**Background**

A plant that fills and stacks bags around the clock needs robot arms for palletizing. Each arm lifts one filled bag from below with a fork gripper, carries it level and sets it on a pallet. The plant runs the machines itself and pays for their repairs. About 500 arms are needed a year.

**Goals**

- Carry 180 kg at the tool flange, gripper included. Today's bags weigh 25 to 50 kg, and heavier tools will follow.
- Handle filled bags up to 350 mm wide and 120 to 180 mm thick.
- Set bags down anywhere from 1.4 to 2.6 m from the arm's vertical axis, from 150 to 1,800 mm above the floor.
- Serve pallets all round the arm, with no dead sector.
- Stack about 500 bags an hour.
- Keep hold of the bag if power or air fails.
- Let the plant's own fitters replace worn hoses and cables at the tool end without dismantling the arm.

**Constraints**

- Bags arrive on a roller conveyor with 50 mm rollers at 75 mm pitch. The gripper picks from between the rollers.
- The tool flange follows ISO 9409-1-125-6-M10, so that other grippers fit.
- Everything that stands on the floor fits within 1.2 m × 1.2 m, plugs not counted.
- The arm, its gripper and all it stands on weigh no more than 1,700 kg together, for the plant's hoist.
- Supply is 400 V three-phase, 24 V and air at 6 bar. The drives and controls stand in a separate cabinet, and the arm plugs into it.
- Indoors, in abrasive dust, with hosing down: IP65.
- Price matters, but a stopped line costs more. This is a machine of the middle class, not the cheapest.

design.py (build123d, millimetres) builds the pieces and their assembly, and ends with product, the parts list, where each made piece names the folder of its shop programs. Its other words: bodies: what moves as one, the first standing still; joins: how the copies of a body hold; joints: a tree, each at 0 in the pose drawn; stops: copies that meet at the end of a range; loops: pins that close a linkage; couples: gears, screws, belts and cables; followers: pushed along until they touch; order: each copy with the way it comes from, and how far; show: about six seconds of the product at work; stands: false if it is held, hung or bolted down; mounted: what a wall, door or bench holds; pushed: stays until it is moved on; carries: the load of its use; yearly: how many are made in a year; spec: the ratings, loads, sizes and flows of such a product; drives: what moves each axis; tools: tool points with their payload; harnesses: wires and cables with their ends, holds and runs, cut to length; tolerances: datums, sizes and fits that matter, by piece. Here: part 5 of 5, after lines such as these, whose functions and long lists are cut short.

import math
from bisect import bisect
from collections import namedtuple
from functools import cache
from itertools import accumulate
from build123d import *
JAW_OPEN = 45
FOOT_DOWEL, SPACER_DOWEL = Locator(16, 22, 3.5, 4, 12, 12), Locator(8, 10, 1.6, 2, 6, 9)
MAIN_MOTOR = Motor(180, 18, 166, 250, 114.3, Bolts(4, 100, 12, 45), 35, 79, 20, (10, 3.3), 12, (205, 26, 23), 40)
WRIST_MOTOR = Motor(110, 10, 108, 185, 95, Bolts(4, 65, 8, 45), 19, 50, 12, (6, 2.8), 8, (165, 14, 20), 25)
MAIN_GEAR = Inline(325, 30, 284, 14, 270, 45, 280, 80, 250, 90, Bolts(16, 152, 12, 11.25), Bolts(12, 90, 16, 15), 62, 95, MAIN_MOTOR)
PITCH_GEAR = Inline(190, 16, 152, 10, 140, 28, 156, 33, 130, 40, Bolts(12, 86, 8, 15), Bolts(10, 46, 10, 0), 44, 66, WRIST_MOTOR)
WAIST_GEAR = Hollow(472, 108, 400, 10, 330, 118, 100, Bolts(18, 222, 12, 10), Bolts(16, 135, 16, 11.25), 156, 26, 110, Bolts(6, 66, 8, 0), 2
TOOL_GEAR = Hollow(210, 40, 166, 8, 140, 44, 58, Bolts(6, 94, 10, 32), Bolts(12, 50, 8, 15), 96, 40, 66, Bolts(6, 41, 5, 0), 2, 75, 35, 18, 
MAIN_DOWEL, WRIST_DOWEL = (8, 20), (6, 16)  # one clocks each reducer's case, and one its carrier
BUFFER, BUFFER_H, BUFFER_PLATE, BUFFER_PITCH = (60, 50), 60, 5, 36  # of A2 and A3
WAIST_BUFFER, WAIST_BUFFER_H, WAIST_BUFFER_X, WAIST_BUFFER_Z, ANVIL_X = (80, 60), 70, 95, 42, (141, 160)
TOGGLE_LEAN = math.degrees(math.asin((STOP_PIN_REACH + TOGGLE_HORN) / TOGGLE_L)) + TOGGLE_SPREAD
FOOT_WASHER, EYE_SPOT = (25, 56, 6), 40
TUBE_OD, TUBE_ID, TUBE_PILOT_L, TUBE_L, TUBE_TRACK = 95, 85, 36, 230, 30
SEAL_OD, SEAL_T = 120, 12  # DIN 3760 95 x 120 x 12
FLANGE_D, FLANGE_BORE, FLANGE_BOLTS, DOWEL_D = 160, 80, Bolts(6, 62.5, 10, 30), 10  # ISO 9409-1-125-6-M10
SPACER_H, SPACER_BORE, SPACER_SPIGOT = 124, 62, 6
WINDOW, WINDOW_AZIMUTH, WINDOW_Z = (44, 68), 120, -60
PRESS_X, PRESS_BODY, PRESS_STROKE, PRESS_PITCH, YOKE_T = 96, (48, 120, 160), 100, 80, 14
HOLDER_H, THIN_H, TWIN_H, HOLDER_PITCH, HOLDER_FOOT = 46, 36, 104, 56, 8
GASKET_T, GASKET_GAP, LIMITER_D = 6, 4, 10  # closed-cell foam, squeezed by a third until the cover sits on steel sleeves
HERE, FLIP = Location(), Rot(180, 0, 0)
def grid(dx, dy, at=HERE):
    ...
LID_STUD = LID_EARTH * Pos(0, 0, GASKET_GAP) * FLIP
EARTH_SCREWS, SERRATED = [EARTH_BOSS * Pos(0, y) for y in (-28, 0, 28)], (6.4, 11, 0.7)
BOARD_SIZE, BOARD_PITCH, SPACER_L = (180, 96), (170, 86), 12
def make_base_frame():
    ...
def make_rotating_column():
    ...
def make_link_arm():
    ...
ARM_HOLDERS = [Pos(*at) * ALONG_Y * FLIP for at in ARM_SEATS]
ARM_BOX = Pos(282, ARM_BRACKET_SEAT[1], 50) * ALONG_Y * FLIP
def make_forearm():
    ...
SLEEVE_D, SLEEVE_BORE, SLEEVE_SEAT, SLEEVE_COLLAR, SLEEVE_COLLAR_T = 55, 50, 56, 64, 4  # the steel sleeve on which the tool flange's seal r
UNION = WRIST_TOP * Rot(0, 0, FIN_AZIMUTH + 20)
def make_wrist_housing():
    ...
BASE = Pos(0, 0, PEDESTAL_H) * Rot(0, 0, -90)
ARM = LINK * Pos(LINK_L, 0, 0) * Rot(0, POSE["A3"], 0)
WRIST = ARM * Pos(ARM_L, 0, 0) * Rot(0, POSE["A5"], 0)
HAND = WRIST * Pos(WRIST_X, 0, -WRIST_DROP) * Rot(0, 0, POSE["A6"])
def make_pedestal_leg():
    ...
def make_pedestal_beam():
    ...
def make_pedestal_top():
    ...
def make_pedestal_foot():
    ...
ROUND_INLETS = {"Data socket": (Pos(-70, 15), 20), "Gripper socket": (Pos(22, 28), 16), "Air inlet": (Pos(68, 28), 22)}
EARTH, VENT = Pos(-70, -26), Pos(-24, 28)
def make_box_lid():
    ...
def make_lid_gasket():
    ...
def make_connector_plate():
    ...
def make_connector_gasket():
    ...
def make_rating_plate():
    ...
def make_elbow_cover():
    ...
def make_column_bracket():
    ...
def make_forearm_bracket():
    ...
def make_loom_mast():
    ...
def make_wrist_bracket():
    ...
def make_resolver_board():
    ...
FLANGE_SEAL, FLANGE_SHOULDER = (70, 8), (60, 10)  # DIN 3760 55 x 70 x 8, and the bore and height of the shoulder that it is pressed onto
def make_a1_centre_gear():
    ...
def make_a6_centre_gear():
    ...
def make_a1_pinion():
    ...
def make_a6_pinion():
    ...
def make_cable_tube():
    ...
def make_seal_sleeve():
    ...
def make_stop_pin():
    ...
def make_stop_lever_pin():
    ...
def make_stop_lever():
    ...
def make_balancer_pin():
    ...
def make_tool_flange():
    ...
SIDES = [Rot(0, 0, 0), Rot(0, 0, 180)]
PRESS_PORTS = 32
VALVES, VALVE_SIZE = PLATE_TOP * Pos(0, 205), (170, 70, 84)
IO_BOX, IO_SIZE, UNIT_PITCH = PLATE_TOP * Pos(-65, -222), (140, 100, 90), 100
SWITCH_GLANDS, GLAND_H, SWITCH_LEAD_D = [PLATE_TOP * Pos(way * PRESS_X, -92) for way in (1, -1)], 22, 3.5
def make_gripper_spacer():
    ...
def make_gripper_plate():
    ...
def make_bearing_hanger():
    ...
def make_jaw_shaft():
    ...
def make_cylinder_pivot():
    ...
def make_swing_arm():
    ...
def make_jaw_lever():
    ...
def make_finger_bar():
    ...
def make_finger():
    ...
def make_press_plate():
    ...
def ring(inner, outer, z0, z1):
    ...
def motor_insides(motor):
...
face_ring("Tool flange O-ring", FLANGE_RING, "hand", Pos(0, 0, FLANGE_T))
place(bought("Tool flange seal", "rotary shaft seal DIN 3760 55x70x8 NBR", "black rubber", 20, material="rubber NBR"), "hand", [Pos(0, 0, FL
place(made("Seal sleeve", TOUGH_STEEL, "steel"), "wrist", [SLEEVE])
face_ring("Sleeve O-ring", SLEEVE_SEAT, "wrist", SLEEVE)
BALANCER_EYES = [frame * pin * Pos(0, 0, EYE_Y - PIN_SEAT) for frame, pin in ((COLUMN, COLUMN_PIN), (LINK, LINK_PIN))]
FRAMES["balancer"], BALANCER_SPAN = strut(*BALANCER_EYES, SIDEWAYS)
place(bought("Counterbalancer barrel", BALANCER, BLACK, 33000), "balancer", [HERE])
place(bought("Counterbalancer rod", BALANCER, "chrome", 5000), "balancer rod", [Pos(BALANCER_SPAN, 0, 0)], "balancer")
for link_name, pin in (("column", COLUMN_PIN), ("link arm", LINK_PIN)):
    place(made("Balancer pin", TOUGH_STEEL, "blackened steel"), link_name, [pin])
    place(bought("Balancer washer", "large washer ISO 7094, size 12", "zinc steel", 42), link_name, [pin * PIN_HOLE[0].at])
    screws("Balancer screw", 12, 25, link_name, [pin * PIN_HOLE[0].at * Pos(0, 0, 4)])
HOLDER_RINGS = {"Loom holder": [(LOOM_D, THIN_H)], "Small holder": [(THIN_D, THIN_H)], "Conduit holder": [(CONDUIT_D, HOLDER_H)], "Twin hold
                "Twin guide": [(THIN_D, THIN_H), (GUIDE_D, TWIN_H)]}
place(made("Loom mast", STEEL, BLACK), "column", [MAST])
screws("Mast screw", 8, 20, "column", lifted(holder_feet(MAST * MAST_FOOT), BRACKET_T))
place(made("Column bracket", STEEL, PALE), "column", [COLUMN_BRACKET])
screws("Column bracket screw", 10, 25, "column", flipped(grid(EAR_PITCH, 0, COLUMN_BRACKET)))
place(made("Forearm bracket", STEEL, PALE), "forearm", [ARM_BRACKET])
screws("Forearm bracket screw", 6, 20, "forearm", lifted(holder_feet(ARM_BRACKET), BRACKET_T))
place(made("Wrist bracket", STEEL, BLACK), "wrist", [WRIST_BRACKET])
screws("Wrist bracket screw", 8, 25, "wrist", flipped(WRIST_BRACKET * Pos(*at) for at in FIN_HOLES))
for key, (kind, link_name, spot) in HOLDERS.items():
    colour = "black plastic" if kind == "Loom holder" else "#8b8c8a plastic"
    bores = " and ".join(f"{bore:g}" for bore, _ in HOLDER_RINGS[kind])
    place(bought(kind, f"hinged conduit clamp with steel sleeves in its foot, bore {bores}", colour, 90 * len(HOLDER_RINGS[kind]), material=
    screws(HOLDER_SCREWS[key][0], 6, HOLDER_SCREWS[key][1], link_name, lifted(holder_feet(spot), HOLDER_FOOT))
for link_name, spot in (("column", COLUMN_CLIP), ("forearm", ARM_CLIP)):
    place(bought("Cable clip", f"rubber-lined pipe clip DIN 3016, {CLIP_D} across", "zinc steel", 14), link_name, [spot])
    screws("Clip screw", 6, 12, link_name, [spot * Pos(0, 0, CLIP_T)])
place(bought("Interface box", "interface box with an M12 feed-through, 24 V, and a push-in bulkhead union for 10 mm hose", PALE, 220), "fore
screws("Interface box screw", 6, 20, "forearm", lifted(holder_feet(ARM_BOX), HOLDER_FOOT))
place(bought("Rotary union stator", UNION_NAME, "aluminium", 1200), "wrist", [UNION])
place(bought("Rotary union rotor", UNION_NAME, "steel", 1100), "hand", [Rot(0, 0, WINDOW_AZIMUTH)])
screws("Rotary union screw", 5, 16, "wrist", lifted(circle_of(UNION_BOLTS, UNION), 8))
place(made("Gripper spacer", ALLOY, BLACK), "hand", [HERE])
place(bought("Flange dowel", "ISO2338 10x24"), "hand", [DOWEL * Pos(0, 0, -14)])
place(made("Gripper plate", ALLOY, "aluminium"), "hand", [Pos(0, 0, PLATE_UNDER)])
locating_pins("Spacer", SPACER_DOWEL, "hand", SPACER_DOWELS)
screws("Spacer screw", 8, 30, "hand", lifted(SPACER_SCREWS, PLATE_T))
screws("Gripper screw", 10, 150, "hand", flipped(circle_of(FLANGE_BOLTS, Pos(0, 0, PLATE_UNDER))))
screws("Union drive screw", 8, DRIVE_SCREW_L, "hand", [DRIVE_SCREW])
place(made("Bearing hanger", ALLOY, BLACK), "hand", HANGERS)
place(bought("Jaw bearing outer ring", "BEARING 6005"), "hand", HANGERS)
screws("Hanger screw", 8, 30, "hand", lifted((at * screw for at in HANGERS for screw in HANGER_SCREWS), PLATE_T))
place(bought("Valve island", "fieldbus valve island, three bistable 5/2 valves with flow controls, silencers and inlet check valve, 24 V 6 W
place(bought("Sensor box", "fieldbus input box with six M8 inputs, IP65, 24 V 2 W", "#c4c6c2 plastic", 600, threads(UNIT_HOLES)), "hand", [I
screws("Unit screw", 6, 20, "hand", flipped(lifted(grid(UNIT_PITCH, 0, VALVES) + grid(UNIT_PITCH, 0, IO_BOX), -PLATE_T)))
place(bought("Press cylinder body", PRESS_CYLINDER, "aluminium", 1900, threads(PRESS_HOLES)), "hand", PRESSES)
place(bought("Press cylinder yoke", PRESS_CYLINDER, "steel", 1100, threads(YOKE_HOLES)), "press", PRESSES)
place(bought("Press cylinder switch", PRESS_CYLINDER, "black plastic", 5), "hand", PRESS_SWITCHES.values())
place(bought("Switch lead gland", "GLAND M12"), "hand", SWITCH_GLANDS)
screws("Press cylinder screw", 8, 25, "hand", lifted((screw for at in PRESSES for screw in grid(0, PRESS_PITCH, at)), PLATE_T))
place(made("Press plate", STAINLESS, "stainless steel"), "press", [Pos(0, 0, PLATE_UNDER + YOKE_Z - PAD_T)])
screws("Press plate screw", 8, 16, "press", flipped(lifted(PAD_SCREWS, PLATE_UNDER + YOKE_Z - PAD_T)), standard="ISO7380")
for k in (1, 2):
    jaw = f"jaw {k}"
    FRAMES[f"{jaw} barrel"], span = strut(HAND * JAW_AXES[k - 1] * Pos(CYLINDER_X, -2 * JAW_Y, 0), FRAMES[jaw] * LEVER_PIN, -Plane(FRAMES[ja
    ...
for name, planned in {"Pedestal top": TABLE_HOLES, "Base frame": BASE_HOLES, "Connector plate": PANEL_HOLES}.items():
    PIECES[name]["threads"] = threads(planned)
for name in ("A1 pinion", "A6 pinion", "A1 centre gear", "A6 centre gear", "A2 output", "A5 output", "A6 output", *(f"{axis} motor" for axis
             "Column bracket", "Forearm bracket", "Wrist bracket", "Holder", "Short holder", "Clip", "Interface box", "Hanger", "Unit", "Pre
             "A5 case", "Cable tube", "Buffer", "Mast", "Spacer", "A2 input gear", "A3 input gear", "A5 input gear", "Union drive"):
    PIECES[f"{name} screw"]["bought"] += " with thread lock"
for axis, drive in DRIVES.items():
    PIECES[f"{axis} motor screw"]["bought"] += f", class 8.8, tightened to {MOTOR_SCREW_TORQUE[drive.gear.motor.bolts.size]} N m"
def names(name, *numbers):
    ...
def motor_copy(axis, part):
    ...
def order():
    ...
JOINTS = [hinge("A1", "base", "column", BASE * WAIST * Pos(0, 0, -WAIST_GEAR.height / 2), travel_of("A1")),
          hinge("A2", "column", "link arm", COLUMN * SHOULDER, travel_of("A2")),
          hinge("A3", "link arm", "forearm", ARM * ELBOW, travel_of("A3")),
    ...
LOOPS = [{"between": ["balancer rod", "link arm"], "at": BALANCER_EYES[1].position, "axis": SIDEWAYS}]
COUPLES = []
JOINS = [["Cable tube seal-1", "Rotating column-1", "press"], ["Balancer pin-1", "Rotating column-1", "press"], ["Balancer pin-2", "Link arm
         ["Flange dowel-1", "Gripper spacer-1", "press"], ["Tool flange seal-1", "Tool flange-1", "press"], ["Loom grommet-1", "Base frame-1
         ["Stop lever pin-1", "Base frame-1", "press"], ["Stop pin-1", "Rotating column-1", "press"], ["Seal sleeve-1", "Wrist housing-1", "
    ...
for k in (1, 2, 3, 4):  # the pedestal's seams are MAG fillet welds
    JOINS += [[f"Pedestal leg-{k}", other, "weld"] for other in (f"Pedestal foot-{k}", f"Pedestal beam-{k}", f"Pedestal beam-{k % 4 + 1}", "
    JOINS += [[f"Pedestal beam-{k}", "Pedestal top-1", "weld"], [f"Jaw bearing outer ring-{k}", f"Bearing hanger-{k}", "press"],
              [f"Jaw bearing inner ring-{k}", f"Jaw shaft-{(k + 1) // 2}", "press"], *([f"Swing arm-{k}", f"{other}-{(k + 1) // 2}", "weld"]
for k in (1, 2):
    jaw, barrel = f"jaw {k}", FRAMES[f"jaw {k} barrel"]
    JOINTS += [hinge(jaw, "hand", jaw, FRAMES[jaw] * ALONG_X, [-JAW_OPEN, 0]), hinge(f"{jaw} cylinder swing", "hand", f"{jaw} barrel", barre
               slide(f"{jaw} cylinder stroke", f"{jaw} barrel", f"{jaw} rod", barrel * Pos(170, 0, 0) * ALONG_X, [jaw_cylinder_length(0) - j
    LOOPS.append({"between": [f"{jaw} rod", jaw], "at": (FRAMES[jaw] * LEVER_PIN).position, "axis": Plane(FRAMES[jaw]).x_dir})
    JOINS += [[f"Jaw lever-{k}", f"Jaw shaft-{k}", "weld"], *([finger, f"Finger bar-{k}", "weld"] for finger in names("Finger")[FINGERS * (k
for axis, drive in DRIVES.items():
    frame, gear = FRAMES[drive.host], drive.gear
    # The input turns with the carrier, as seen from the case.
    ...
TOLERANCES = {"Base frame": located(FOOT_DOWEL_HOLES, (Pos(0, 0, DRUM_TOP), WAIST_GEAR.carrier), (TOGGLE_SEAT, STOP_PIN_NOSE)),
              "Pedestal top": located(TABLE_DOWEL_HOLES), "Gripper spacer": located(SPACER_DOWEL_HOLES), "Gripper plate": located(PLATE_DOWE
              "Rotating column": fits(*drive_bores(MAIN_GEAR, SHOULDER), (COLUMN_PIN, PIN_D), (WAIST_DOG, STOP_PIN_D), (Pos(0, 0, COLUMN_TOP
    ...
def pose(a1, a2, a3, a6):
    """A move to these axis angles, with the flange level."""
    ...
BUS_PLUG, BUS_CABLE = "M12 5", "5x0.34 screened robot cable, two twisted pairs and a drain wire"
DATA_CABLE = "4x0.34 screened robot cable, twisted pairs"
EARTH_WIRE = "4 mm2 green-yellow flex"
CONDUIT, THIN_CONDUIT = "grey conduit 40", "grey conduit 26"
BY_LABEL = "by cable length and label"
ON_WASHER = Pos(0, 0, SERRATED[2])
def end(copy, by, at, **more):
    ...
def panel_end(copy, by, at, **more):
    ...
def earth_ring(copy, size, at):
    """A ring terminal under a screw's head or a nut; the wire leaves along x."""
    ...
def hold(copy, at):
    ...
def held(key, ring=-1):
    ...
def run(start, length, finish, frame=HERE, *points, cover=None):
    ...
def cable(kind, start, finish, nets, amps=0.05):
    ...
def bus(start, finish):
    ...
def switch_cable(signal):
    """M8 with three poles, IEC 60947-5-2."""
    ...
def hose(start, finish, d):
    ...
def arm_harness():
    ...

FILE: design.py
def tool_harness():
    """The gripper's hose and bus wear first at the wrist, so this section unplugs at the interface box and comes out of its clamps by itself."""
    box, union = ARM * ARM_BOX, WRIST * UNION
    ends = {"box bus": end("Interface box-1", BUS_PLUG, box * ARM_BOX_OUTLETS[0], keyed="pins here, sockets on the inlet"), "box air": end("Interface box-1", "fitting", box * ARM_BOX_OUTLETS[1]),
            "union bus": end("Rotary union stator-1", BUS_PLUG, union * UNION_MOUTHS[0]), "union air": end("Rotary union stator-1", "fitting", union * UNION_MOUTHS[1])}
    mouth = ARM * ARM_HOLDERS[0] * Pos(-125, 0, TWIN_H + 18) * Rot(0, 12, 0)  # the conduit parts below the elbow's holder, where the branches leave it; the joint has no shroud
    holds = {"mouth": {"at": mouth.position, "along": Plane(mouth).x_dir}, "upper": held("upper"), "end": held("end")}
    slides_through = [(WRIST.inverse() * ARM * ARM_HOLDERS[1] * Pos(x, 0, TWIN_H)).position for x in (-40, 40)]  # the lower holder only guides the conduit
    runs = [run("box bus", 150, "mouth", ARM, (400, -200, 58)), run("box air", 170, "mouth", ARM, (385, -215, 58)), run("mouth", 127, "upper", cover=CONDUIT),
            run("upper", 886, "end", WRIST, *slides_through, (-5, -262, 30), (75, -268, -68), cover=CONDUIT), run("end", 196, "union air"), run("end", 155, "union bus")]
    return {"name": "Tool", "after": "Clip screw-2", "ends": ends, "holds": holds, "runs": runs, "cables": [bus("box bus", "union bus"), hose("box air", "union air", 10)]}


def lead(name, start, finish, length, kind, frame=HERE, *points, after=None):
    """A harness of one cable or hose."""
    return {"name": name, **({"after": after} if after else {}), "ends": {"a": start, "b": finish}, "runs": [run("a", length, "b", frame, *points)], "cables": [kind]}


def press_switch_lead(k):
    """It rises through a gland in the gripper's plate, and gets its plug afterwards."""
    state, at = list(PRESS_SWITCHES.items())[k]
    ends = {"a": end(f"Press cylinder switch-{k + 1}", "lead", HAND * at, pitch=1.2), "b": end("Sensor box-1", "M8 3", HAND * IO_BOX * IO_INPUTS[k][2], fitted_in_place=True, keyed=BY_LABEL)}
    gland = hold(f"Switch lead gland-{k + 1}", HAND * SWITCH_GLANDS[k] * Pos(0, 0, GLAND_H / 3) * Rot(0, -90, 0))
    runs = [run("a", (78, 180)[k], "gland"), run("gland", (185, 250)[k], "b", HAND, ((95, -150, -80), (-190, -140, -80))[k])]
    return {"name": f"Press {state} switch", "ends": ends, "holds": {"gland": gland}, "runs": runs, "cables": [switch_cable(f"PRESS_{state}")]}


def gripper_leads():
    rotor, island, box = HAND * Rot(0, 0, WINDOW_AZIMUTH), HAND * VALVES, HAND * IO_BOX
    # Hose and lead stay on the rotor. The hose is pushed in while the flange is bare, both are drawn out of the spacer's window as the gripper comes up,
    # and a gripper is connected or changed at the valve island, in the open.
    yield lead("Gripper air", end("Rotary union rotor-1", "fitting", rotor * ROTOR_MOUTHS[0]), end("Valve island-1", "fitting", island * VALVE_INLETS[0], after="Union drive screw-1"), 220, hose("a", "b", 10),
               rotor, (45, 10, -79), after="Rotary union screw-1")
    yield lead("Valve bus", end("Rotary union rotor-1", "lead", rotor * ROTOR_MOUTHS[1], pitch=1.2), end("Valve island-1", BUS_PLUG, island * VALVE_INLETS[1], after="Union drive screw-1"), 155, bus("a", "b"),
               rotor, (45, -10, -79), after="Rotary union screw-1")
    yield lead("Sensor bus", end("Valve island-1", BUS_PLUG, island * VALVE_BUS), end("Sensor box-1", BUS_PLUG, box * IO_BUS), 480, bus("a", "b"), HAND, (-200, 120, -80), (-225, -120, -80))
    for k, side in enumerate(SIDES):
        barrel, frame, way = f"Jaw cylinder barrel-{k + 1}", FRAMES[f"jaw {k + 1} barrel"], 1 - 2 * k
        for n, state in enumerate(list(JAW_SWITCHES)[::-way]):
            points = ((way * (275 - 13 * n), -45 - 70 * n + 150 * k, -155), (way * (245 - 20 * n), -205 + 20 * n, -100))
            yield lead(f"Jaw {k + 1} {state} switch", end(barrel, "lead", frame * JAW_SWITCHES[state], pitch=1.2), end("Sensor box-1", "M8 3", box * IO_INPUTS[k][n], keyed=BY_LABEL), ((495, 370), (505, 390))[k][n],
                       switch_cable(f"JAW{k + 1}_{state}"), HAND, *points)
        yield press_switch_lead(k)
        for n, (valve, port) in enumerate(zip(VALVE_JAW_PORTS[k], reversed(JAW_PORTS))):
            wide = (n + k) % 2
            yield lead(f"Jaw {k + 1} hose {n + 1}", end("Valve island-1", "fitting", island * valve), end(barrel, "fitting", frame * port), ((405, 540), (465, 325))[k][n], hose("a", "b", 8),
                       HAND, (way * (235 + 20 * wide), 160 + 20 * wide, -105), (way * (280 + 15 * wide), 70 - 80 * wide + 60 * k, -165))
        for n, (valve, port) in enumerate(zip(VALVE_PRESS_PORTS[k], grid(0, PRESS_PORTS, Pos(way * PRESS_X, 0, 6 - SPACER_H)))):
            yield lead(f"Press {k + 1} hose {n + 1}", end("Valve island-1", "fitting", island * valve), end(f"Press cylinder body-{k + 1}", "fitting", HAND * port), (300, 270)[n],
                       hose("a", "b", 6), HAND, (way * (85 + 15 * n), 110, -25))


def bond(name, start, finish, length, after):
    return {"name": name, "after": after, "ends": {"a": start, "b": finish}, "runs": [run("a", length, "b")], "wires": [["PE", "a.1", "b.1", EARTH_WIRE]]}


HARNESSES = [arm_harness(), tool_harness(), *gripper_leads(),
             bond("Bonding", earth_ring("Earth stud-1", 8, BASE * PANEL_BACK * EARTH * FLIP), earth_ring("Earth screw-3", 6, BASE * EARTH_SCREWS[2] * ON_WASHER * Rot(0, 0, 170)), 135, "Board screw-1"),
             bond("Lid bonding", earth_ring("Earth screw-2", 6, BASE * EARTH_SCREWS[1] * ON_WASHER * Rot(0, 0, -150)),
                  earth_ring("Earth screw-4", 6, BASE * LID_STUD * ON_WASHER * Rot(0, 0, 180)), 320, "Clip screw-2"),
             lead("Data", panel_end("Data socket-1", "M23 4", ROUND_INLETS["Data socket"][0]), {"board": "Resolver board-1", "ref": "J1"}, 235,
                  cable(DATA_CABLE, "a", "b", ["+24V", "GND", "BUS_A", "BUS_B"], 0.3), after="Board screw-1")]


# ================================================================ assembly
def copies(name, shape):
    return [at * shape for _, at in COPIES[name]]


def screw_copies(name):
    maker, size, length = SCREWS[name]
    return copies(name, maker(size, length))


if __name__ == "__main__":
    assembly = Compound(children=[
        *copies("Pedestal foot", make_pedestal_foot()),  # Pedestal foot
        *copies("Pedestal leg", make_pedestal_leg()),  # Pedestal leg
        *copies("Pedestal beam", make_pedestal_beam()),  # Pedestal beam
        *copies("Pedestal top", make_pedestal_top()),  # Pedestal top
        *copies("Base frame", make_base_frame()),  # Base frame
        *copies("Foot dowel", locating_pin(FOOT_DOWEL)),  # Foot dowel
        *copies("Foot sword pin", locating_pin(FOOT_DOWEL, sword=True)),  # Foot sword pin
        *copies("Foot washer", washer(*FOOT_WASHER)),  # Foot washer
        *copies("Foot bolt", hexagon_part(36, 15, (24, 60))),  # Foot bolt
        *copies("Rating plate", make_rating_plate()),  # Rating plate
        *screw_copies("Rating plate screw"),  # Rating plate screw
        *copies("Lid gasket", make_lid_gasket()),  # Lid gasket
        *copies("Box lid", make_box_lid()),  # Box lid
        *screw_copies("Lid screw"),  # Lid screw
        *copies("Connector gasket", make_connector_gasket()),  # Connector gasket
        *copies("Connector plate", make_connector_plate()),  # Connector plate
        *screw_copies("Connector plate screw"),  # Connector plate screw
        *copies("Lid sleeve", ring(3.2, LIMITER_D / 2, 0, GASKET_GAP)),  # Lid sleeve
        *copies("Connector plate sleeve", ring(3.2, LIMITER_D / 2, 0, GASKET_GAP)),  # Connector plate sleeve
        *copies("Motor socket", motor_inlet()),  # Motor socket
        *screw_copies("Motor socket screw"),  # Motor socket screw
        *copies("Vent plug", hexagon_part(17, 8, (12, 10))),  # Vent plug
        *copies("Loom grommet", loom_grommet()),  # Loom grommet
        *copies("Earth stud", hexagon_part(13, 5.3, (8, 25))),  # Earth stud
        *copies("Earth nut", hexagon_part(13, 6.8, bore=(8, 6.8))),  # Earth nut
        *copies("Earth washer", ring(4.2, 8, 0, 1.6)),  # Earth washer
        *copies("Earth lock washer", washer(*SERRATED)),  # Earth lock washer
        *screw_copies("Earth screw"),  # Earth screw

        *copies("Lid earth nut", hexagon_part(10, 5.2, bore=(6, 5.2))),  # Lid earth nut
        *copies("Data socket", round_inlet(ROUND_INLETS["Data socket"][1])),  # Data socket
        *copies("Gripper socket", round_inlet(ROUND_INLETS["Gripper socket"][1])),  # Gripper socket
        *copies("Air inlet", round_inlet(ROUND_INLETS["Air inlet"][1])),  # Air inlet
        *copies("Board spacer", hexagon_part(5.5, SPACER_L, (3, 6), (3, 7))),  # Board spacer
        *copies("Resolver board", make_resolver_board()),  # Resolver board
        *screw_copies("Board screw"),  # Board screw
        *copies("Cable tube", make_cable_tube()),  # Cable tube
        *copies("Cable tube O-ring", o_ring(*O_RINGS["Cable tube O-ring"])),  # Cable tube O-ring
        *screw_copies("Cable tube screw"),  # Cable tube screw
        *copies("Rotating column", make_rotating_column()),  # Rotating column
        *copies("Cable tube seal", lip_seal(TUBE_OD, SEAL_OD, SEAL_T)),  # Cable tube seal
        *copies("Link arm", make_link_arm()),  # Link arm
        *copies("Cover O-ring", o_ring(*O_RINGS["Cover O-ring"])),  # Cover O-ring
        *copies("Elbow cover", make_elbow_cover()),  # Elbow cover
        *screw_copies("Cover screw"),  # Cover screw
        *copies("Forearm", make_forearm()),  # Forearm
        *copies("Wrist housing", make_wrist_housing()),  # Wrist housing
        *copies("Core cap", core_cap()),  # Core cap
        *copies("Grease plug", grease_plug()),  # Grease plug
        *copies("Forearm plug", grease_plug()),  # Forearm plug
        *copies("Drain plug", grease_plug()),  # Drain plug
        *copies("Stop lever", make_stop_lever()),  # Stop lever
        *copies("Stop pin", make_stop_pin()),  # Stop pin
        *copies("Stop lever pin", make_stop_lever_pin()),  # Stop lever pin
        *copies("Waist buffer", block_buffer(WAIST_BUFFER, WAIST_BUFFER_H)),  # Waist buffer
        *copies("Stop buffer", block_buffer(BUFFER, BUFFER_H)),  # Stop buffer
        *screw_copies("Buffer screw"),  # Buffer screw
        *copies("Wrist buffer", round_buffer()),  # Wrist buffer
        *copies("A1 reducer case", reducer_case(WAIST_GEAR)),  # A1 reducer case
        *copies("A1 reducer carrier", reducer_carrier(WAIST_GEAR)),  # A1 reducer carrier
        *copies("A1 reducer input gear", reducer_input(WAIST_GEAR)),  # A1 reducer input gear
        *copies("A1 reducer main bearing", ring(*reducer_rings(WAIST_GEAR)["low"])),  # A1 reducer main bearing
        *copies("A1 reducer seal", ring(*reducer_rings(WAIST_GEAR)["seal"])),  # A1 reducer seal
        *copies("A1 O-ring", o_ring(*O_RINGS["A1 O-ring"])),  # A1 O-ring
        *copies("A1 dowel", dowel(*MAIN_DOWEL)),  # A1 dowel
        *copies("Main motor housing", motor_housing(MAIN_MOTOR)),  # Main motor housing
        *copies("Main motor stator", ring(*motor_insides(MAIN_MOTOR)["stator"])),  # Main motor stator
        *copies("Main motor brake", ring(*motor_insides(MAIN_MOTOR)["brake"])),  # Main motor brake
        *copies("Main motor resolver", ring(*motor_insides(MAIN_MOTOR)["resolver"])),  # Main motor resolver
        *copies("Main motor bearing", ring(*motor_insides(MAIN_MOTOR)["front"])),  # Main motor bearing
        *copies("Main motor rotor", motor_rotor(MAIN_MOTOR)),  # Main motor rotor
        *copies("Main motor O-ring", o_ring(*O_RINGS["Main motor O-ring"])),  # Main motor O-ring
        *copies("Motor power plug", power_plug()),  # Motor power plug
        *copies("Motor plug insert", plug_insert()),  # Motor plug insert
        *screw_copies("A1 motor screw"),  # A1 motor screw
        *copies("A1 centre gear", make_a1_centre_gear()),  # A1 centre gear
        *screw_copies("A1 centre gear screw"),  # A1 centre gear screw
        *copies("A1 pinion", make_a1_pinion()),  # A1 pinion
        *copies("A1 pinion washer", ring(6.75, 22, 0, 4)),  # A1 pinion washer
        *screw_copies("A1 pinion screw"),  # A1 pinion screw
        *screw_copies("A1 case screw"),  # A1 case screw
        *copies("A2 reducer case", reducer_case(MAIN_GEAR, through=True)),  # A2 reducer case
        *copies("A2 reducer carrier", reducer_carrier(MAIN_GEAR, through=True)),  # A2 reducer carrier
        *copies("A2 reducer input gear", reducer_input(MAIN_GEAR)),  # A2 reducer input gear
        *copies("A2 reducer main bearing", ring(*reducer_rings(MAIN_GEAR)["low"])),  # A2 reducer main bearing
        *copies("A2 reducer seal", ring(*reducer_rings(MAIN_GEAR)["seal"])),  # A2 reducer seal
        *copies("A2 O-ring", o_ring(*O_RINGS["A2 O-ring"])),  # A2 O-ring
        *copies("A2 dowel", dowel(*MAIN_DOWEL)),  # A2 dowel
        *screw_copies("A2 motor screw"),  # A2 motor screw
        *screw_copies("A2 case screw"),  # A2 case screw
        *screw_copies("A2 output screw"),  # A2 output screw
        *copies("A2 output O-ring", o_ring(*O_RINGS["A2 output O-ring"])),  # A2 output O-ring
        *copies("A2 inner output O-ring", o_ring(*O_RINGS["A2 inner output O-ring"])),  # A2 inner output O-ring
        *screw_copies("A2 input gear screw"),  # A2 input gear screw
        *copies("A3 reducer case", reducer_case(MAIN_GEAR)),  # A3 reducer case
        *copies("A3 reducer carrier", reducer_carrier(MAIN_GEAR)),  # A3 reducer carrier
        *copies("A3 reducer input gear", reducer_input(MAIN_GEAR)),  # A3 reducer input gear
        *copies("A3 reducer main bearing", ring(*reducer_rings(MAIN_GEAR)["low"])),  # A3 reducer main bearing
        *copies("A3 reducer seal", ring(*reducer_rings(MAIN_GEAR)["seal"])),  # A3 reducer seal
        *copies("A3 O-ring", o_ring(*O_RINGS["A3 O-ring"])),  # A3 O-ring
        *copies("A3 dowel", dowel(*MAIN_DOWEL)),  # A3 dowel
        *screw_copies("A3 motor screw"),  # A3 motor screw
        *screw_copies("A3 case screw"),  # A3 case screw
        *screw_copies("A3 output screw"),  # A3 output screw
        *screw_copies("A3 input gear screw"),  # A3 input gear screw
        *copies("A5 reducer case", reducer_case(PITCH_GEAR, through=True)),  # A5 reducer case
        *copies("A5 reducer carrier", reducer_carrier(PITCH_GEAR, through=True)),  # A5 reducer carrier
        *copies("A5 reducer input gear", reducer_input(PITCH_GEAR)),  # A5 reducer input gear
        *copies("A5 reducer main bearing", ring(*reducer_rings(PITCH_GEAR)["low"])),  # A5 reducer main bearing
        *copies("A5 reducer seal", ring(*reducer_rings(PITCH_GEAR)["seal"])),  # A5 reducer seal
        *copies("A5 O-ring", o_ring(*O_RINGS["A5 O-ring"])),  # A5 O-ring
        *copies("A5 dowel", dowel(*WRIST_DOWEL)),  # A5 dowel
        *copies("Wrist motor housing", motor_housing(WRIST_MOTOR)),  # Wrist motor housing
        *copies("Wrist motor stator", ring(*motor_insides(WRIST_MOTOR)["stator"])),  # Wrist motor stator
        *copies("Wrist motor brake", ring(*motor_insides(WRIST_MOTOR)["brake"])),  # Wrist motor brake
        *copies("Wrist motor resolver", ring(*motor_insides(WRIST_MOTOR)["resolver"])),  # Wrist motor resolver
        *copies("Wrist motor bearing", ring(*motor_insides(WRIST_MOTOR)["front"])),  # Wrist motor bearing
        *copies("Wrist motor rotor", motor_rotor(WRIST_MOTOR)),  # Wrist motor rotor
        *copies("Wrist motor O-ring", o_ring(*O_RINGS["Wrist motor O-ring"])),  # Wrist motor O-ring
        *screw_copies("A5 motor screw"),  # A5 motor screw
        *copies("A5 case washer", washer(*CASE_WASHER)),  # A5 case washer
        *screw_copies("A5 case screw"),  # A5 case screw
        *screw_copies("A5 output screw"),  # A5 output screw
        *copies("A5 output O-ring", o_ring(*O_RINGS["A5 output O-ring"])),  # A5 output O-ring
        *screw_copies("A5 input gear screw"),  # A5 input gear screw
        *copies("A6 reducer case", reducer_case(TOOL_GEAR)),  # A6 reducer case
        *copies("A6 reducer carrier", reducer_carrier(TOOL_GEAR)),  # A6 reducer carrier
        *copies("A6 reducer input gear", reducer_input(TOOL_GEAR)),  # A6 reducer input gear
        *copies("A6 reducer main bearing", ring(*reducer_rings(TOOL_GEAR)["low"])),  # A6 reducer main bearing
        *copies("A6 reducer seal", ring(*reducer_rings(TOOL_GEAR)["seal"])),  # A6 reducer seal
        *copies("A6 O-ring", o_ring(*O_RINGS["A6 O-ring"])),  # A6 O-ring
        *copies("A6 dowel", dowel(*WRIST_DOWEL)),  # A6 dowel
        *screw_copies("A6 motor screw"),  # A6 motor screw
        *copies("A6 centre gear", make_a6_centre_gear()),  # A6 centre gear
        *screw_copies("A6 centre gear screw"),  # A6 centre gear screw
        *copies("A6 pinion", make_a6_pinion()),  # A6 pinion
        *copies("A6 pinion washer", ring(4.5, 14, 0, 3)),  # A6 pinion washer
        *screw_copies("A6 pinion screw"),  # A6 pinion screw
        *screw_copies("A6 case screw"),  # A6 case screw
        *screw_copies("A1 output screw"),  # A1 output screw
        *screw_copies("A6 output screw"),  # A6 output screw
        *copies("Tool flange", make_tool_flange()),  # Tool flange
        *copies("Tool flange O-ring", o_ring(*O_RINGS["Tool flange O-ring"])),  # Tool flange O-ring
        *copies("Tool flange seal", lip_seal(SLEEVE_D, *FLANGE_SEAL)),  # Tool flange seal
        *copies("Seal sleeve", make_seal_sleeve()),  # Seal sleeve
        *copies("Sleeve O-ring", o_ring(*O_RINGS["Sleeve O-ring"])),  # Sleeve O-ring
        *copies("Counterbalancer barrel", balancer_barrel()),  # Counterbalancer barrel
        *copies("Counterbalancer rod", balancer_rod()),  # Counterbalancer rod
        *copies("Balancer pin", make_balancer_pin()),  # Balancer pin
        *copies("Balancer washer", ring(6.75, 22, 0, 4)),  # Balancer washer
        *screw_copies("Balancer screw"),  # Balancer screw
        *copies("Loom mast", make_loom_mast()),  # Loom mast
        *screw_copies("Mast screw"),  # Mast screw
        *copies("Column bracket", make_column_bracket()),  # Column bracket
        *screw_copies("Column bracket screw"),  # Column bracket screw
        *copies("Forearm bracket", make_forearm_bracket()),  # Forearm bracket
        *screw_copies("Forearm bracket screw"),  # Forearm bracket screw
        *copies("Wrist bracket", make_wrist_bracket()),  # Wrist bracket
        *screw_copies("Wrist bracket screw"),  # Wrist bracket screw
        *copies("Loom holder", holder(*HOLDER_RINGS["Loom holder"])),  # Loom holder
        *screw_copies("Holder screw"),  # Holder screw
        *copies("Conduit holder", holder(*HOLDER_RINGS["Conduit holder"])),  # Conduit holder
        *screw_copies("Short holder screw"),  # Short holder screw
        *copies("Twin holder", holder(*HOLDER_RINGS["Twin holder"])),  # Twin holder
        *copies("Twin guide", holder(*HOLDER_RINGS["Twin guide"])),  # Twin guide
        *copies("Small holder", holder(*HOLDER_RINGS["Small holder"])),  # Small holder
        *copies("Cable clip", cable_clip()),  # Cable clip
        *screw_copies("Clip screw"),  # Clip screw
        *copies("Interface box", interface_box()),  # Interface box
        *screw_copies("Interface box screw"),  # Interface box screw
        *copies("Rotary union stator", union_stator()),  # Rotary union stator
        *copies("Rotary union rotor", union_rotor()),  # Rotary union rotor
        *screw_copies("Rotary union screw"),  # Rotary union screw
        *copies("Gripper spacer", make_gripper_spacer()),  # Gripper spacer
        *copies("Flange dowel", dowel(DOWEL_D, 24)),  # Flange dowel
        *copies("Gripper plate", make_gripper_plate()),  # Gripper plate
        *copies("Spacer dowel", locating_pin(SPACER_DOWEL)),  # Spacer dowel
        *copies("Spacer sword pin", locating_pin(SPACER_DOWEL, sword=True)),  # Spacer sword pin
        *screw_copies("Spacer screw"),  # Spacer screw
        *screw_copies("Gripper screw"),  # Gripper screw
        *screw_copies("Union drive screw"),  # Union drive screw
        *copies("Bearing hanger", make_bearing_hanger()),  # Bearing hanger
        *copies("Jaw bearing outer ring", ring(16.05, 23.5, 0, 12)),  # Jaw bearing outer ring
        *screw_copies("Hanger screw"),  # Hanger screw
        *copies("Valve island", valve_island()),  # Valve island
        *copies("Sensor box", sensor_box()),  # Sensor box
        *screw_copies("Unit screw"),  # Unit screw
        *copies("Press cylinder body", press_cylinder_body()),  # Press cylinder body
        *copies("Press cylinder yoke", press_cylinder_yoke()),  # Press cylinder yoke
        *copies("Press cylinder switch", reed_switch()),  # Press cylinder switch
        *copies("Switch lead gland", cable_gland()),  # Switch lead gland
        *screw_copies("Press cylinder screw"),  # Press cylinder screw
        *copies("Press plate", make_press_plate()),  # Press plate
        *screw_copies("Press plate screw"),  # Press plate screw
        *copies("Jaw shaft", make_jaw_shaft()),  # Jaw shaft
        *copies("Swing arm", make_swing_arm()),  # Swing arm
        *copies("Jaw lever", make_jaw_lever()),  # Jaw lever
        *copies("Finger bar", make_finger_bar()),  # Finger bar
        *copies("Finger", make_finger()),  # Finger
        *copies("Jaw bearing inner ring", ring(12.5, 16, 0, 12)),  # Jaw bearing inner ring
        *copies("Jaw cylinder barrel", jaw_cylinder_barrel()),  # Jaw cylinder barrel
        *copies("Cylinder pivot", make_cylinder_pivot()),  # Cylinder pivot
        *copies("Pivot bush", pivot_bush()),  # Pivot bush
        *screw_copies("Jaw cylinder screw"),  # Jaw cylinder screw
        *copies("Jaw cylinder rod", jaw_cylinder_rod()),  # Jaw cylinder rod
        *copies("Clevis pin", clevis_pin()),  # Clevis pin
        *copies("Clevis clip", e_clip()),  # Clevis clip
    ])

BODIES = {}
for name, placed in COPIES.items():
    for copy, (body, _) in zip(names(name), placed):
        BODIES.setdefault(body, []).append(copy)

product = {
    "name": "Bag palletizing robot arm, five axes, with fork gripper and pedestal",
    "yearly": 500,  # an estimate
    "pieces": PIECES,
    "bodies": BODIES,
    "joins": JOINS,
    "joints": JOINTS,
    "loops": LOOPS,
    "couples": COUPLES,
    "followers": [{"joint": "stop lever", "between": ["Stop lever-1", "Stop pin-1"], "pushed": True}],
    # The controller ends the arm's ranges. Buffers lie just beyond both ends of A1, A2, A3 and A5, and hold a drive's peak torque at about 20 MPa.
    # A1's buffer takes about 4 kJ before the lever lands on its anvil, with the horn still 16 above the pin's tip; lever and pins bear 300 kN there.
    # A run into a stop at full speed is a crash, after which stop and reducer are inspected. A6 has a rotary union, and needs no stop.
    "stops": [*({"joint": "press", "at": end, "between": ["Press cylinder yoke-1", "Press cylinder body-1"]} for end in (0, PRESS_STROKE)),
              *({"joint": f"jaw {k}", "at": end, "between": [f"Jaw cylinder rod-{k}", f"Jaw cylinder barrel-{k}"]} for k in (1, 2) for end in (-JAW_OPEN, 0)),
              *({"joint": "stop lever", "at": end, "between": ["Stop lever-1", f"Waist buffer-{k}"]} for k, end in ((1, 0), (2, -2 * TOGGLE_LEAN)))],
    # Motor torque x ratio x 0.85 at most, and within the reducer's own limits. With 180 kg on a level flange, weight asks 4400 N m of A2
    # after the counterbalancer's share of up to 5400, 3500 of A3 and 570 of A5.
    "drives": [*({"joint": axis, "by": [motor_copy(axis, "stator"), motor_copy(axis, "rotor")], "rated": rated, "peak": peak, "speed": speed, "brake": True}
                 for axis, rated, peak, speed in (("A1", 3600, 9000, 120), ("A2", 4800, 12250, 107), ("A3", 4600, 12250, 114), ("A5", 720, 1900, 173), ("A6", 330, 950, 260))),
               *({"joint": f"jaw {k}", "by": [f"Jaw cylinder barrel-{k}", f"Jaw cylinder rod-{k}"], "rated": 230, "peak": 260, "speed": 150} for k in (1, 2)),
               {"joint": "press", "by": ["Press cylinder body-1", "Press cylinder yoke-1"], "rated": 410, "peak": 480, "speed": 300}],  # one of two cylinders that work together
    "tools": [{"on": "Tool flange-1", "at": HAND.position, "payload_kg": 180}],  # the arm's rating; the gripper's 50 kg are part of it, not on top of it
    "harnesses": HARNESSES,
    "tolerances": TOLERANCES,
    "order": order(),
    "show": [{"move": pose(15, -56, 149, 10), "seconds": 0.6},
             {"move": {"jaw 1": -JAW_OPEN, "jaw 2": -JAW_OPEN, "press": 60}, "seconds": 0.5},
             {"move": pose(10, -92, 128, 10), "seconds": 0.9},
             {"move": pose(-85, -56, 88, 100), "seconds": 1.3},
             {"move": pose(-85, -38, 92, 100), "seconds": 0.6},
             {"move": {"jaw 1": 0, "jaw 2": 0, "press": 0}, "seconds": 0.5},
             {"move": pose(-50, -82, 105, 55), "seconds": 0.9},
             {"move": pose(15, -61, 151, 10), "seconds": 1.1}],
    "carries": [{"on": names("Finger"), "newtons": 1280}],  # the rated 180 kg, less the gripper; a bag weighs 25 to 50 kg
    "stands": False,
    "mounted": names("Pedestal foot"),  # bolted to the floor; the anchors are left out
    "spec": {"grams": 1463000, "volts": 400, "watts": 4500, "ip": 65, "mates": [["Tool flange-1", "PCD 125"]],
             "loads": [{"on": "Balancer pin-1", "newtons": 25000, "way": Plane(FRAMES["balancer"]).x_dir, "at": BALANCER_EYES[0].position}]},
}
